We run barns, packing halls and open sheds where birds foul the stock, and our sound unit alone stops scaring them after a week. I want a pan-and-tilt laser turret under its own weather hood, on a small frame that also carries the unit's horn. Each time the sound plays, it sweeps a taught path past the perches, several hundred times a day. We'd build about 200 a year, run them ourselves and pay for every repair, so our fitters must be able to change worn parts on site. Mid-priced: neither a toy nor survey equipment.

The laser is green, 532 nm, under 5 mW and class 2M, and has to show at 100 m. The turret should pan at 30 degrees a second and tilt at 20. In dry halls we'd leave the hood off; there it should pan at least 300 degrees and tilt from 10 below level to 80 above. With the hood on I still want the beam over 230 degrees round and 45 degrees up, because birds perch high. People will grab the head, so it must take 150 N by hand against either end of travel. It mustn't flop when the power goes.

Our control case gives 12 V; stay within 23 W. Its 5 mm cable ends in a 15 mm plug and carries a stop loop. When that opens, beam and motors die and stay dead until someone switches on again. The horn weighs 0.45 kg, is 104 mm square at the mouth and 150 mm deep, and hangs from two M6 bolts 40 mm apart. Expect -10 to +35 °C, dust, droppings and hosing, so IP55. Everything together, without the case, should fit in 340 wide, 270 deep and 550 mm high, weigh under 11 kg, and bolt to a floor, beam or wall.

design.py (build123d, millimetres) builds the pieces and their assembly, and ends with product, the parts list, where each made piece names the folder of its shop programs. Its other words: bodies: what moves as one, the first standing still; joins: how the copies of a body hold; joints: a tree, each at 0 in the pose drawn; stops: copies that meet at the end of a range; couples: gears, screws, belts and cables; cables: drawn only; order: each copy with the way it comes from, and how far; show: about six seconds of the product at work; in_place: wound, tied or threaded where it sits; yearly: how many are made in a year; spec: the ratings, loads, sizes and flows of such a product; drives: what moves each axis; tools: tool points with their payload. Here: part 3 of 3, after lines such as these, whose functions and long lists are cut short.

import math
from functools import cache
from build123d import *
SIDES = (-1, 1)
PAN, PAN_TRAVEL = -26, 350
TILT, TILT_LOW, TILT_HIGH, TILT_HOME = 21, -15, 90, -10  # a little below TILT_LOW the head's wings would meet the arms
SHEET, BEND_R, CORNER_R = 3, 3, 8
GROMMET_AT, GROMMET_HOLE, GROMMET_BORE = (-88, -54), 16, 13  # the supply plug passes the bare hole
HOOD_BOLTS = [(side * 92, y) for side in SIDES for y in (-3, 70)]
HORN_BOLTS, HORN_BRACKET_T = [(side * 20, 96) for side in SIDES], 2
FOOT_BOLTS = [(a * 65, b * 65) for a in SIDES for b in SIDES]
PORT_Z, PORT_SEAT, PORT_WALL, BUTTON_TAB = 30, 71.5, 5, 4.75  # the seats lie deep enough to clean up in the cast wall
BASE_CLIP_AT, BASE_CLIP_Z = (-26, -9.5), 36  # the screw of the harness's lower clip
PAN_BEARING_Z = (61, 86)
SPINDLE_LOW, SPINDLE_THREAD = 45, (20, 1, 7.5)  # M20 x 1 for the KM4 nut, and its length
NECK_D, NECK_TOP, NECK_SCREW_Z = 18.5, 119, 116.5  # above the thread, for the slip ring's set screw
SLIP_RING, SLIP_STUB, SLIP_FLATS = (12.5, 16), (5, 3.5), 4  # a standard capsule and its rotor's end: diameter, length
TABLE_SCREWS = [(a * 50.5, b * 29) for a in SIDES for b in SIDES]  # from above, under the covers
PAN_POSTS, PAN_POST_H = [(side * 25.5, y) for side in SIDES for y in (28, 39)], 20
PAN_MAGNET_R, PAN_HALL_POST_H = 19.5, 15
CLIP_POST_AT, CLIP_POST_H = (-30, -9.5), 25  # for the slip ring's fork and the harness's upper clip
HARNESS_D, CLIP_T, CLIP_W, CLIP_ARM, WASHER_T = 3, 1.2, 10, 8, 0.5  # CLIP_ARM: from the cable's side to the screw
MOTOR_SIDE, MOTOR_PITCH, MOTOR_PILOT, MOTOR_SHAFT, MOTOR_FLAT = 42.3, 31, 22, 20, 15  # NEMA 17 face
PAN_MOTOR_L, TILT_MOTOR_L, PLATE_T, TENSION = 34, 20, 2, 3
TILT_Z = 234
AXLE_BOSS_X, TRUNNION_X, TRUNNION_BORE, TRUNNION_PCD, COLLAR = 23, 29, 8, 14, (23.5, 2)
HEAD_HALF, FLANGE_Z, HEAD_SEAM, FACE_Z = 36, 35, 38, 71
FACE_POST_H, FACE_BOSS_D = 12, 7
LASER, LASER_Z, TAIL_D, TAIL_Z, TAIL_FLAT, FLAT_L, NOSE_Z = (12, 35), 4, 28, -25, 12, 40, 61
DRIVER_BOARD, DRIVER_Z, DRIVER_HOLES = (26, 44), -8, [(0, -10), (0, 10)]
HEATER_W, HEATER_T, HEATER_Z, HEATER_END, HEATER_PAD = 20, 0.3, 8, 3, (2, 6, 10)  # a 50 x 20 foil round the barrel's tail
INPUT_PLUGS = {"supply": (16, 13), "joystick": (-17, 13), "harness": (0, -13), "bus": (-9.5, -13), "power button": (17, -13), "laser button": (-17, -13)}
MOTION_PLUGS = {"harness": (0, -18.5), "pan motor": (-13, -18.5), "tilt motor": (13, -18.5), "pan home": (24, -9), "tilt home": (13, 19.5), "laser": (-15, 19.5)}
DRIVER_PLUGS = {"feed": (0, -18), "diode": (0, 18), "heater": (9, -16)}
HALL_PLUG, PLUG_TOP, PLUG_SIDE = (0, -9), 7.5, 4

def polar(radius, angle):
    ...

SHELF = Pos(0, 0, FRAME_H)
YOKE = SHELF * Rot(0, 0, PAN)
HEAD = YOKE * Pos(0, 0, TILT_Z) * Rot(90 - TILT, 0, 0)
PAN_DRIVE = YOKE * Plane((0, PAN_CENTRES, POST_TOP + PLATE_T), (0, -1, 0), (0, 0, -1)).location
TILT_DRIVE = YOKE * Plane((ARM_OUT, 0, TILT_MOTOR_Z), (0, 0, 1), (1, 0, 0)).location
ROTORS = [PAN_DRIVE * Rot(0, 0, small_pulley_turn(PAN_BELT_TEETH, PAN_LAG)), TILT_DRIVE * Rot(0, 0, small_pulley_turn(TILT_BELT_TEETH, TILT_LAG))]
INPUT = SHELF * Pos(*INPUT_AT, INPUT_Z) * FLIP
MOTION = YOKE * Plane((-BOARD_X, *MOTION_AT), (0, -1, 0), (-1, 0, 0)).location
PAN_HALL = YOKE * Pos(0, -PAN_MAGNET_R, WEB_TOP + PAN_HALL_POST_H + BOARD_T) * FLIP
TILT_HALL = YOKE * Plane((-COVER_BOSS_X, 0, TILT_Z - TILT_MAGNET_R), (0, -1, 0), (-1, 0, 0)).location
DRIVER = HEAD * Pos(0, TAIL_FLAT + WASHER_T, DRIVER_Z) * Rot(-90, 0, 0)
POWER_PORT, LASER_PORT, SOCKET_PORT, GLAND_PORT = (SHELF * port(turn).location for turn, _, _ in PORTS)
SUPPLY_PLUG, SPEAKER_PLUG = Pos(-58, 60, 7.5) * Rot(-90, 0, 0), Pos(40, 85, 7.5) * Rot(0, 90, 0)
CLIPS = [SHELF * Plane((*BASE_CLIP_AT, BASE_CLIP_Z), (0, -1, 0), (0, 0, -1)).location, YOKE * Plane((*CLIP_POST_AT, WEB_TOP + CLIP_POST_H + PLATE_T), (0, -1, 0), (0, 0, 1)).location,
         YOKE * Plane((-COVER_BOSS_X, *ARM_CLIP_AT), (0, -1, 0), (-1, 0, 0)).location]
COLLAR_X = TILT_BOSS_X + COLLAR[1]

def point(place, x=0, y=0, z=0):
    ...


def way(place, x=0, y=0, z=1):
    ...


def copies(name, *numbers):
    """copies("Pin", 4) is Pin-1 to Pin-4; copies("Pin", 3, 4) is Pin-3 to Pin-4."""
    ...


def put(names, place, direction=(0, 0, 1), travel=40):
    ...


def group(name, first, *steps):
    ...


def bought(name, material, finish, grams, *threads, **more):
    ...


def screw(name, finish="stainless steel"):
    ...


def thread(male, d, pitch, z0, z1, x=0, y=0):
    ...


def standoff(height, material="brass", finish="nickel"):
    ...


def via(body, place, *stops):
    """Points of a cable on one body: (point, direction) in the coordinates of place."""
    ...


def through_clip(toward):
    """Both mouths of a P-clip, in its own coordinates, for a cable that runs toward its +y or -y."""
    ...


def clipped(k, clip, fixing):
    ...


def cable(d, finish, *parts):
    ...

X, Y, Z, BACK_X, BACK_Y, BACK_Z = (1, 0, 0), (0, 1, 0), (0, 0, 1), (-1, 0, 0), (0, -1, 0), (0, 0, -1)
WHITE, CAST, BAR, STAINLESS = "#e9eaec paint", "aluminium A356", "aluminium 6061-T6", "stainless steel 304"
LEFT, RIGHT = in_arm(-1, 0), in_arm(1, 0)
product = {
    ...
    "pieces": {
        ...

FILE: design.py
        "Cable sleeve": bought("silicone sleeve 8.5 x 6.5, 25.5 long, slit", "silicone", "white rubber", 0.7),
        "Cable bush": bought("silicone cable bush 8.5 x 3, 6 long, slit", "silicone", "white rubber", 0.3),
        **{name: bought("nylon P-clip 3 mm, 10 wide, M4, black", "pa6", "black plastic", 0.5, flexible=True) for name in ("Harness clip", "Feed clip")},
        "Grommet": bought("rubber grommet for a 16 mm hole, 16 x 13, 3 mm panel", "rubber", "black rubber", 0.7),
        "Supply plug": bought("circular cable plug M12 A, 8 pins, 30 V, 2 A", "pa66", "black plastic", 18),
        "Speaker plug": bought("circular cable plug M12 A, 4 pins, 250 V, 4 A", "pa66", "black plastic", 18),
        "Loudspeaker": bought("horn loudspeaker 8 ohm, 20 W, 120 dBA, with bracket", "ABS", "#6f6d6c plastic", 450),
        "Lid O-ring": {"bought": "ORING 145x2"},
        "Spindle O-ring": {"bought": "ORING 22x2"},
        "Trunnion O-ring": {"bought": "ORING 20x1.5"},
        "Lens O-ring": {"bought": "ORING 29x1.5"},
        "Motor post": standoff(PAN_POST_H),
        "Hall post": standoff(PAN_HALL_POST_H),
        "Face post": standoff(FACE_POST_H, STAINLESS, "stainless steel"),  # they let little of the heater's warmth out into the shell
        "Clip post": standoff(CLIP_POST_H),
        "Flange nut": bought("serrated flange nut M6, stainless A2, DIN 6923", STAINLESS, "stainless steel", 3.3, thread(False, 6, 1, 0, 6)),
        "Foot washer": bought("large washer ISO7093 M6, 18 x 1.6, stainless A2", STAINLESS, "stainless steel", 2.8),
        "Bezel seal": bought("sealing washer for M3, 3 x 6 x 0.5, nylon", "pa66", "grey plastic", 0.02),
        "Hood washer": screw("ISO7089 M6"),
        **{name: screw("ISO7089 M3") for name in ("Plate washer", "Clip washer")},
        **{name: {"bought": "NYLON M3"} for name in ("Driver washer", "Cover washer")},
        "Hood bolt": screw("ISO7380 M6x16"),
        "Foot bolt": screw("ISO7380 M6x25"),
        "Lid screw": screw("ISO10642 M3x8"),
        "Face screw": screw("ISO7380 M3x6", "blackened steel"),
        "Pulley set screw": screw("ISO4026 M3x5"),
        "Laser set screw": screw("ISO4026 M3x8"),
        "Slip ring screw": screw("ISO4026 M3x3"),
        **{name: screw("ISO4762 M3x6") for name in ("Input board screw", "Motion board screw", "Hall screw", "Driver screw", "Motor screw")},
        **{name: screw("ISO4762 M3x8") for name in ("Pan plate screw", "Tilt plate screw", "Lower cover screw", "Clip screw")},
        "Upper cover screw": screw("ISO4762 M3x16"),
        "Fork screw": screw("ISO4762 M3x10"),
        "Bezel screw": screw("ISO4762 M3x30"),
        **{name: screw("ISO4762 M3x35") for name in ("Trunnion screw", "Pulley screw")},
        "Weight screw": screw("ISO10642 M4x12"),
        "Spindle screw": screw("ISO10642 M4x10"),
        "Yoke screw": screw("ISO4762 M4x12"),
    },
    "bodies": {
        "base": ["Frame-1"],
        "yoke": [
            "Turntable-1", *copies("Pan bearing outer", 2), "Pan seal-1", "Pan wave washer-1", "Pan pin-1", "Vent-1", *copies("Motor post", 4), *copies("Pan plate screw", 4),
            "Pan motor plate-1", "Pan motor-1", "Pan belt-1", "Tilt motor plate-1", *copies("Tilt plate screw", 4), "Tilt motor-1", "Tilt belt-1", *copies("Motor screw", 8),
            *copies("Hall post", 2), *copies("Hall board", 2), *copies("Hall screw", 4), "Yoke-1", *copies("Yoke screw", 4), "Motion board-1", *copies("Motion board screw", 4),
            *copies("Tilt seal", 2), "Tilt wave washer-1", *copies("Tilt bearing outer", 2), "Stop seal-1", "Stop screw-1", *copies("Cover gasket", 2), "Left cover-1", "Right cover-1",
            *copies("Cover washer", 6), *copies("Upper cover screw", 2), *copies("Lower cover screw", 4), *copies("Arm cap", 2), "Table gasket-1", *copies("Plate washer", 8),
            "Clip post-1", "Harness clip-2", "Feed clip-1", *copies("Clip washer", 2, 3), "Clip screw-2", "Slip ring rotor-1", "Slip ring fork-1", "Fork screw-1"],
        "head": [
            "Head shell-1", *copies("Trunnion O-ring", 2), *copies("Trunnion", 2), *copies("Tilt bearing inner", 2), "Home flag-1", "Cable sleeve-1", "Cable bush-1", "Magnet-2",
            *copies("Trunnion screw", 3), "Tilt pulley-1", *copies("Pulley screw", 3), *copies("Trunnion dowel", 4), "Counterweight-1", "Weight screw-1", "Lens cell-1", "Heater-1",
            *copies("Face post", 4), "Face plate-1", *copies("Face screw", 4), "Barrel-1", "Laser-1", *copies("Laser set screw", 2), "Spreading lens-1", "Lens-1", "Lens O-ring-1",
            "Lens ring-1", "Retaining ring-1", "Driver board-1", *copies("Driver washer", 2), *copies("Driver screw", 2), "Desiccant-1", "Head gasket-1", "Head bezel-1", "Window-1",
            *copies("Bezel seal", 4), *copies("Bezel screw", 4)],
        "pan rotor": ["Pan motor shaft-1", "Small pulley-1", "Pulley set screw-1"],
        "tilt rotor": ["Tilt motor shaft-1", "Small pulley-2", "Pulley set screw-2"],
        "power button": ["Button-1"],
        "laser button": ["Button-2"],
    },
    # The spindle's nut, the posts, the optics' rings and every screw without a serrated nut go in with medium thread locker, which no join names
    # The pan pin goes in with retaining compound. The lip seals' rubber cases are oversize as sold, and drawn as fitted
    "joins": [
        ["Pan bearing outer-1", "Turntable-1", "press"], ["Pan seal-1", "Turntable-1", "press"], ["Pan pin-1", "Turntable-1", "press"],
        *[[name, "Yoke-1", "press"] for name in copies("Tilt seal", 2)],
        *[[name, f"Trunnion-{k}", "press"] for k in (1, 2) for name in (f"Tilt bearing inner-{k}", *copies("Trunnion dowel", 2 * k - 1, 2 * k))],
        ["Cable sleeve-1", "Trunnion-1", "press"], ["Cable bush-1", "Head shell-1", "press"],
        ["Arm cap-1", "Left cover-1", "glue"], ["Arm cap-2", "Right cover-1", "glue"], ["Window-1", "Head bezel-1", "glue"],
        ["Magnet-1", "Pan pulley-1", "glue"], ["Magnet-2", "Home flag-1", "glue"], ["Spreading lens-1", "Lens cell-1", "glue"],
        ["Desiccant-1", "Face plate-1", "glue"], ["Heater-1", "Barrel-1", "glue"], *[[name, "Yoke-1", "glue"] for name in copies("Cover gasket", 2)],  # by their adhesive backs
    ],
    "joints": [
        {"name": "pan", "type": "hinge", "on": "base", "moves": "yoke", "at": point(YOKE, z=PAN_BEARING_Z[1]), "axis": [0, 0, 1], "range": [-PAN_TRAVEL / 2 - PAN, PAN_TRAVEL / 2 - PAN]},
        {"name": "tilt", "type": "hinge", "on": "yoke", "moves": "head", "at": point(HEAD), "axis": way(LEFT), "range": [TILT_LOW - TILT, TILT_HIGH - TILT]},
        {"name": "pan rotor", "type": "hinge", "on": "yoke", "moves": "pan rotor", "at": point(PAN_DRIVE), "axis": [0, 0, 1]},
        {"name": "tilt rotor", "type": "hinge", "on": "yoke", "moves": "tilt rotor", "at": point(TILT_DRIVE), "axis": way(LEFT)},
        *[{"name": name, "type": "slide", "on": "base", "moves": name, "at": point(place, z=2), "axis": way(place, z=-1), "range": [0, 2.5]}
          for name, place in (("power button", POWER_PORT), ("laser button", LASER_PORT))],
    ],
    "stops": [
        *[{"joint": "pan", "at": side * PAN_TRAVEL / 2 - PAN, "between": ["Pan pin-1", "Base-1"]} for side in SIDES],
        *[{"joint": "tilt", "at": end - TILT, "between": ["Head shell-1", "Stop screw-1"]} for end in (TILT_LOW, TILT_HIGH)],
    ],
    "couples": [
        {"follows": "pan rotor", "drive": "pan", "between": ["Small pulley-1", "Pan pulley-1"], "belt": "Pan belt-1"},
        {"follows": "tilt rotor", "drive": "tilt", "between": ["Small pulley-2", "Tilt pulley-1"], "belt": "Tilt belt-1"},
    ],
    "drives": [  # rated: half the motor's holding torque, times 4; peak: what it pulls at the driver's set current. Without power the balanced head stays where it is.
        {"joint": "pan", "by": ["Pan motor-1", "Pan motor shaft-1"], "rated": 0.52, "peak": 0.8, "speed": 30, "brake": False},
        {"joint": "tilt", "by": ["Tilt motor-1", "Tilt motor shaft-1"], "rated": 0.28, "peak": 0.45, "speed": 20, "brake": False},
    ],
    "tools": [{"on": "Barrel-1", "at": point(HEAD, z=FACE_Z), "payload_kg": 0}],  # it carries nothing but its own laser
    # Supply: 12 V, 2 A from the control case, through the gland to the input board: 2.6 A, 16 V resettable fuse, surge diode, polarity diode.
    # Stop: the kit's stop box breaks the loop in the supply cable, and the relay drops. The relay holds itself, so it stays off when the stop is released, until the power button is switched off and on.
    # Motor rail: 12 V, 1.3 A behind that relay, through the slip ring to the motion board, whose two DRV8825 drive the pan motor (1.5 A peak) and the tilt motor (1.2 A peak).
    # Laser rail: 12 V, 0.6 A behind the relay and the laser button, through the slip ring, the motion board and the left trunnion to the driver board: 0.2 A for the laser, 0.4 A for its heater.
    # Logic: 5 V, 0.1 A from the motion board's regulator, for the controller, the RS-485 line to joystick and case, and both Hall boards.
    # Beam: a switch in the laser's current opens when the controller or either motor driver's fault output says so. The controller keeps it open while homing, after a missed home mark, while
    # the laser is under 15 or over 50 C, and wherever the beam would touch the hood: beyond 130 degrees of pan, and above 45 degrees of tilt (40 beyond 115 degrees of pan).
    # The loudspeaker has its own lead to the control case's amplifier. There are no brakes, encoders or fans.
    "cables": [
        cable(5, "black rubber",  # supply, stop loop and bus
              via("base", GLAND_PORT, ((0, 0, -11), Z), ((0, 0, 21), Z), ((15, -1.5, 36), (1, -0.25, 0))),
              via("base", SHELF, ((-109, -2, 21), (0, -1, -0.45)), ((-108, -26, 13), (0.08, -1, -0.2)), ((-100, -46, 8), (0.7, -0.7, -0.4)), ((*GROMMET_AT, -SHEET / 2), (1, -0.35, -1.1)),
                  ((-67, -53, -16), (1, 0.3, -0.55)), ((-52, -33, -31), (0.1, 1, -0.8)), ((-58, 5, -112), (0, 1, -1))),
              via("base", SUPPLY_PLUG, ((0, 0, -10), Z), ((0, 0, 0), Z))),
        cable(4, "black rubber", via("base", SHELF, ((0, 85, -96), BACK_Z)), via("base", SPEAKER_PLUG, ((0, 0, 0), Z))),  # loudspeaker
        cable(1.2, "black rubber", via("base", SOCKET_PORT, ((-9.7, 3, 3), (-1, 0, 1)), ((-12.5, 1, 14), Z), ((-3, -1, 19), (1, 0, -0.3)))),  # the cap's tether
        cable(3, "grey plastic", via("base", GLAND_PORT, ((0, 0, -11), BACK_Z)), via("base", SHELF, ((-38, 24, 22), (0.8, 0.7, -0.5)), ((-24, 41, 19), (0.65, 0.75, 0.1))), via("base", INPUT, ((*INPUT_PLUGS["supply"], PLUG_TOP), BACK_Z))),
        cable(3, "grey plastic", via("base", SOCKET_PORT, ((0, 0, -15), BACK_Z)), via("base", SHELF, ((32, 10, 18), (-0.4, 1, -0.1))), via("base", INPUT, ((*INPUT_PLUGS["joystick"], PLUG_TOP), BACK_Z))),

        *[cable(1.4, finish, via("base", place, ((tab * BUTTON_TAB, 0, -37), BACK_Z)), via("base", SHELF, ((side * 15 + tab, 5, 20), Y)),
                via("base", INPUT, ((INPUT_PLUGS[name][0] - tab, INPUT_PLUGS[name][1], PLUG_TOP), BACK_Z)))
          for place, side, name in ((POWER_PORT, -1, "power button"), (LASER_PORT, 1, "laser button")) for tab, finish in zip(SIDES, ("red plastic", "black plastic"))],
        cable(HARNESS_D, "black plastic",  # the slip ring's fixed leads; their two plugs pass the spindle's bore one after the other
              via("base", INPUT, ((*INPUT_PLUGS["harness"], PLUG_TOP), Z)), via("base", SHELF, ((-14, 23, 14), BACK_X), ((-45, 9, 21), (-0.2, -1, 0.9))),
              via("base", CLIPS[0], *through_clip(-1)), via("base", SHELF, ((-13, 0, BASE_CLIP_Z - 2.7), X), ((0, 0, SPINDLE_LOW), Z), ((0, 0, NECK_TOP - SLIP_RING[1]), Z))),
        cable(HARNESS_D, "black plastic",  # its turning leads
              via("yoke", YOKE, ((0, 0, NECK_TOP + SLIP_STUB[1]), Z), ((-9.5, 0, 132), BACK_X)), via("yoke", CLIPS[1], *through_clip(-1)), via("yoke", YOKE, ((-41, 1.2, 124.5), (-1, 0.4, 0))),
              via("yoke", MOTION, ((MOTION_PLUGS["harness"][0], -23, PLUG_SIDE), Y))),
        cable(2.5, "red plastic", via("yoke", PAN_DRIVE, ((0, MOTOR_SIDE / 2 - 3, 4.5 - PAN_MOTOR_L), Y)), via("yoke", YOKE, ((-29, 31, 141), (0, -1, -0.8)), ((-29, 21, 131), (0, -0.3, -1)), ((-40, 19, 123), BACK_X)),
              via("yoke", MOTION, ((MOTION_PLUGS["pan motor"][0], -23, PLUG_SIDE), Y))),
        cable(2.5, "red plastic", via("yoke", TILT_DRIVE, ((0, MOTOR_SIDE / 2 + 1.5, 4.5 - TILT_MOTOR_L), Y)), via("yoke", YOKE, ((14, -34, 129), BACK_X), ((-24, -23, 126), (-1, 0.4, -0.2)), ((-39, -16, 123), (-1, 0.3, 0))),
              via("yoke", MOTION, ((MOTION_PLUGS["tilt motor"][0], -23, PLUG_SIDE), Y))),
        cable(1.6, "white plastic", via("yoke", PAN_HALL, ((*HALL_PLUG, 6), Z)), via("yoke", YOKE, ((-3, -35, 99), (-0.5, -1, 0)), ((-20, -37, 107), (-1, 0.4, 0.6)), ((-31, -20, 116), (-1, 0.5, 0.3)), ((-42, -18, 120), BACK_X)),
              via("yoke", MOTION, ((MOTION_PLUGS["pan home"][0], -19, 13), Y), ((*MOTION_PLUGS["pan home"], 6), BACK_Z))),
        cable(1.6, "white plastic", via("yoke", TILT_HALL, ((*HALL_PLUG, 6), Z), ((5, -10, 11), (1, -0.3, 0)), ((10, -17, 11.5), BACK_Y)),
              via("yoke", MOTION, ((MOTION_PLUGS["tilt home"][0] + 1.5, 25, 12), (-0.3, -1, -0.2)), ((*MOTION_PLUGS["tilt home"], 6), BACK_Z))),
        cable(HARNESS_D, "black plastic",  # laser feed: between a clip in the arm and a bush in the head it lies in a loose turn round the tilt axis
              via("yoke", MOTION, ((MOTION_PLUGS["laser"][0], 23, PLUG_SIDE + 0.7), Y)), via("yoke", CLIPS[2], *through_clip(1)),
              via("yoke", YOKE, ((-55.5, 17, 210), (-0.4, 0, 1)), ((-60, 22, TILT_Z), Z), ((-60.5, 0, TILT_Z + 22), BACK_Y), ((-61, -21, TILT_Z - 4), BACK_Z), ((-63, -10.5, TILT_Z - 19), Y),
                  ((-64, 0, TILT_Z - 9.5), Z), ((-COLLAR_X - PLATE_T, 0, TILT_Z), X)),
              via("head", HEAD, ((-AXLE_BOSS_X - 2, 0, 0), X), ((-16, 10, 1), Y), ((-18, 21, 5), (0, 1, 0.3)), ((-9, 30, 9), (1, 0, 0.2))), via("head", DRIVER, ((*DRIVER_PLUGS["feed"], PLUG_TOP), BACK_Z))),
        cable(1.5, "red plastic", via("head", HEAD, ((0, 0, LASER_Z - LASER[1]), BACK_Z), ((0, 8, -36.5), Y)), via("head", DRIVER, ((0, DRIVER_BOARD[1] / 2, PLUG_SIDE), BACK_Y))),
        *[cable(0.8, finish, via("head", HEAD, ((TAIL_D / 2 + 1.3, HEATER_END, HEATER_Z + pin), Y), ((17, 19, HEATER_Z + pin), Y), ((13, 23, HEATER_Z + pin), BACK_X)),  # foil and thermistor
                via("head", DRIVER, ((DRIVER_PLUGS["heater"][0], DRIVER_PLUGS["heater"][1] - pin, 6), BACK_Z)))
          for pin, finish in ((1.5, "red plastic"), (0.5, "black plastic"), (-0.5, "white plastic"), (-1.5, "white plastic"))],
    ],
    "order": [
        # Each endless belt is laid round its small pulley on the bench, and slides over the unflanged large pulley as its motor goes in
        group("pan motor", ["Pan motor-1", "Pan motor shaft-1"],
              put("Pan motor plate-1", PAN_DRIVE), put(copies("Motor screw", 4), PAN_DRIVE), put("Small pulley-1", PAN_DRIVE), put("Pulley set screw-1", ROTORS[0], X), {"put": ["Pan belt-1"], "in_place": "wound"}),
        group("tilt motor", ["Tilt motor-1", "Tilt motor shaft-1"],
              put("Tilt motor plate-1", TILT_DRIVE), put(copies("Motor screw", 5, 8), TILT_DRIVE), put("Small pulley-2", TILT_DRIVE), put("Pulley set screw-2", ROTORS[1], X), {"put": ["Tilt belt-1"], "in_place": "wound"}),
        group("laser", ["Lens cell-1"], put("Spreading lens-1", HEAD), put("Laser-1", HEAD, BACK_Z)),
        group("optics", ["Barrel-1"],
              put("Heater-1", HEAD, BACK_Y), put("@laser", HEAD, BACK_Z), put(copies("Laser set screw", 2), HEAD, BACK_Y),  # tightened for good once the beam is focused
              put(copies("Driver washer", 2), DRIVER), put("Driver board-1", DRIVER), put(copies("Driver screw", 2), DRIVER),
              put("Face plate-1", HEAD), put("Lens ring-1", HEAD), put("Lens-1", HEAD), put("Lens O-ring-1", HEAD), put("Retaining ring-1", HEAD), put("Desiccant-1", HEAD, BACK_Z, 100)),
        group("shell", ["Head shell-1"], put("Trunnion O-ring-1", LEFT), put("Trunnion O-ring-2", RIGHT), put("Cable bush-1", LEFT), put("Counterweight-1", HEAD, Z, 100), put("Weight screw-1", HEAD, Z, 100)),
        *[group(name, [f"Trunnion-{k}"],  # on the bench, where the press bears on the inner ring alone
                put([f"Tilt bearing outer-{k}", f"Tilt bearing inner-{k}"], arm, BACK_Z), put(f"Trunnion dowel-{2 * k - 1}", arm, BACK_Z), put(f"Trunnion dowel-{2 * k}", arm))
          for k, arm, name in ((1, LEFT, "left trunnion"), (2, RIGHT, "right trunnion"))],
        group("left cover", ["Left cover-1"], put("Arm cap-1", LEFT)),
        group("right cover", ["Right cover-1"], put("Arm cap-2", RIGHT)),
        group("bezel", ["Head bezel-1"], put("Window-1", HEAD, BACK_Z, 50)),
        group("yoke", ["Yoke-1"],
              put("Tilt seal-1", LEFT), put("Tilt wave washer-1", LEFT), put("Hall board-2", LEFT), put(copies("Hall screw", 3, 4), LEFT), put("Tilt seal-2", RIGHT),
              put("@shell", HEAD, Z, 130), put("@left trunnion", LEFT), put("Home flag-1", LEFT), put("Magnet-2", LEFT), put(copies("Trunnion screw", 3), LEFT), put("Cable sleeve-1", LEFT),
              put("@right trunnion", RIGHT), put("Tilt pulley-1", RIGHT), put(copies("Pulley screw", 3), RIGHT), put("Stop seal-1", LEFT), put("Stop screw-1", LEFT),
              put("@tilt motor", RIGHT), put(copies("Plate washer", 5, 8), RIGHT), put(copies("Tilt plate screw", 4), RIGHT)),  # its lead is drawn across while the yoke is open below
        group("turntable", ["Turntable-1"],
              put(["Pan bearing outer-1", "Pan bearing inner-1"], YOKE, BACK_Z), put("Pan seal-1", YOKE, BACK_Z), put("Pan pin-1", YOKE), put("Vent-1", YOKE, BACK_Z)),
        group("turret", ["Base-1"],
              put(["Button body-1", "Button-1"], POWER_PORT, Z, 50), put("Button nut-1", POWER_PORT, BACK_Z, 34),
              put(["Button body-2", "Button-2"], LASER_PORT, Z, 50), put("Button nut-2", LASER_PORT, BACK_Z, 34),
              put("Gland-1", GLAND_PORT), put("Gland nut-1", GLAND_PORT, BACK_Z, 12),
              put("Socket-1", SOCKET_PORT), put("Socket nut-1", SOCKET_PORT, BACK_Z, 14), put("Socket cap-1", SOCKET_PORT),
              put("Spindle O-ring-1", SHELF, Z, 60), put("Spindle-1", SHELF, Z, 60), put(copies("Spindle screw", 4), SHELF, Z, 80),
              put("@turntable", YOKE, Z, 70), put("Bearing spacer-1", YOKE, Z, 50), put("Pan wave washer-1", YOKE), put(["Pan bearing outer-2", "Pan bearing inner-2"], YOKE),
              {"put": ["Key-1"], "path": [[5, 0, 0], [0, 0, 30]]}, put("Pan pulley-1", YOKE), put("Magnet-1", YOKE), put("Spindle nut-1", YOKE),
              put(["Slip ring stator-1", "Slip ring rotor-1"], SHELF), put("Slip ring screw-1", SHELF, X),
              put([*copies("Motor post", 4), *copies("Hall post", 2), "Clip post-1"], YOKE),
              put("@pan motor", YOKE), put(copies("Plate washer", 4), YOKE, Z, 50), put(copies("Pan plate screw", 4), YOKE, Z, 50),
              put("Hall board-1", YOKE), put(copies("Hall screw", 2), YOKE), put("Slip ring fork-1", YOKE), *clipped(2, "Harness clip-2", "Fork screw-1"),
              put("Table gasket-1", YOKE, Z, 60), put("@yoke", YOKE, Z, 70),
              *[{"put": [f"Yoke screw-{k}"], "path": [[0, 0, 13], [*polar(x, PAN), 0]]} for k, (x, _) in enumerate(TABLE_SCREWS, 1)],
              put("Motion board-1", LEFT), put(copies("Motion board screw", 4), LEFT), *clipped(3, "Feed clip-1", "Clip screw-2"),
              put("Input board-1", INPUT, Z, 50), put(copies("Input board screw", 4), INPUT, Z, 50), *clipped(1, "Harness clip-1", "Clip screw-1"),
              put("Lid O-ring-1", SHELF, BACK_Z), put("Lid-1", SHELF, BACK_Z), put(copies("Lid screw", 4), SHELF, BACK_Z),
              put(copies("Face post", 4), HEAD), put("Head gasket-1", HEAD), put("@optics", HEAD, Z, 110), put(copies("Face screw", 4), HEAD),
              put("@bezel", HEAD, Z, 50), put(copies("Bezel seal", 4), HEAD), put(copies("Bezel screw", 4), HEAD),
              *[step for k, arm, cover in ((1, LEFT, "@left cover"), (2, RIGHT, "@right cover")) for step in (
                  put(f"Cover gasket-{k}", arm), put(cover, arm), put(copies("Cover washer", 3 * k - 2, 3 * k), arm),
                  put([f"Upper cover screw-{k}", *copies("Lower cover screw", 2 * k - 1, 2 * k)], arm))]),
        {"put": ["Frame-1"]},
        put("Grommet-1", SHELF),
        put("@turret", SHELF),
        *[{"put": [f"{name}-{k}"], "path": [[0, 0, 60], [2 * x, 2 * y, 0]]} for name in ("Foot washer", "Foot bolt") for k, (x, y) in enumerate(FOOT_BOLTS, 1)],
        put(copies("Flange nut", 5, 8), SHELF, BACK_Z, 20),
        put("Hood-1", SHELF, Y, 260),
        *[{"put": [f"{name}-{k}"], "path": [[0, 0, 60], [math.copysign(160, x), 0, 0]]} for name in ("Hood washer", "Hood bolt") for k, (x, _) in enumerate(HOOD_BOLTS + HORN_BOLTS, 1)],
        put(copies("Flange nut", 4), SHELF, BACK_Z, 20),
        {"put": ["Loudspeaker-1"], "path": [[0, 0, -12], [0, 180, 0]]}, put(copies("Flange nut", 9, 10), SHELF, BACK_Z, 12),
        put(["Supply plug-1", "Speaker plug-1"], SHELF, Y, 80),
    ],
    "show": [
        {"move": {"power button": 2, "laser button": 2}, "seconds": 0.4},
        {"light": True, "seconds": 0.3},
        {"move": {"pan": -55, "tilt": -30}, "seconds": 1.2},
        {"move": {"pan": 26, "tilt": 8}, "seconds": 1.3},
        {"move": {"pan": 125, "tilt": -34}, "seconds": 1.3},
        {"move": {"pan": 70, "tilt": -6}, "seconds": 1},
        {"move": {"pan": 0, "tilt": 0}, "seconds": 1},
    ],
    "spec": {
        "grams": 9200,
        "volts": 12, "watts": 23, "ip": 55, "hot": {"Heater-1": 30},
        "loads": [{"joint": "pan", "newtons": 150}, {"joint": "tilt", "newtons": 150}],  # a hand forces either axis against its stop
    },
}
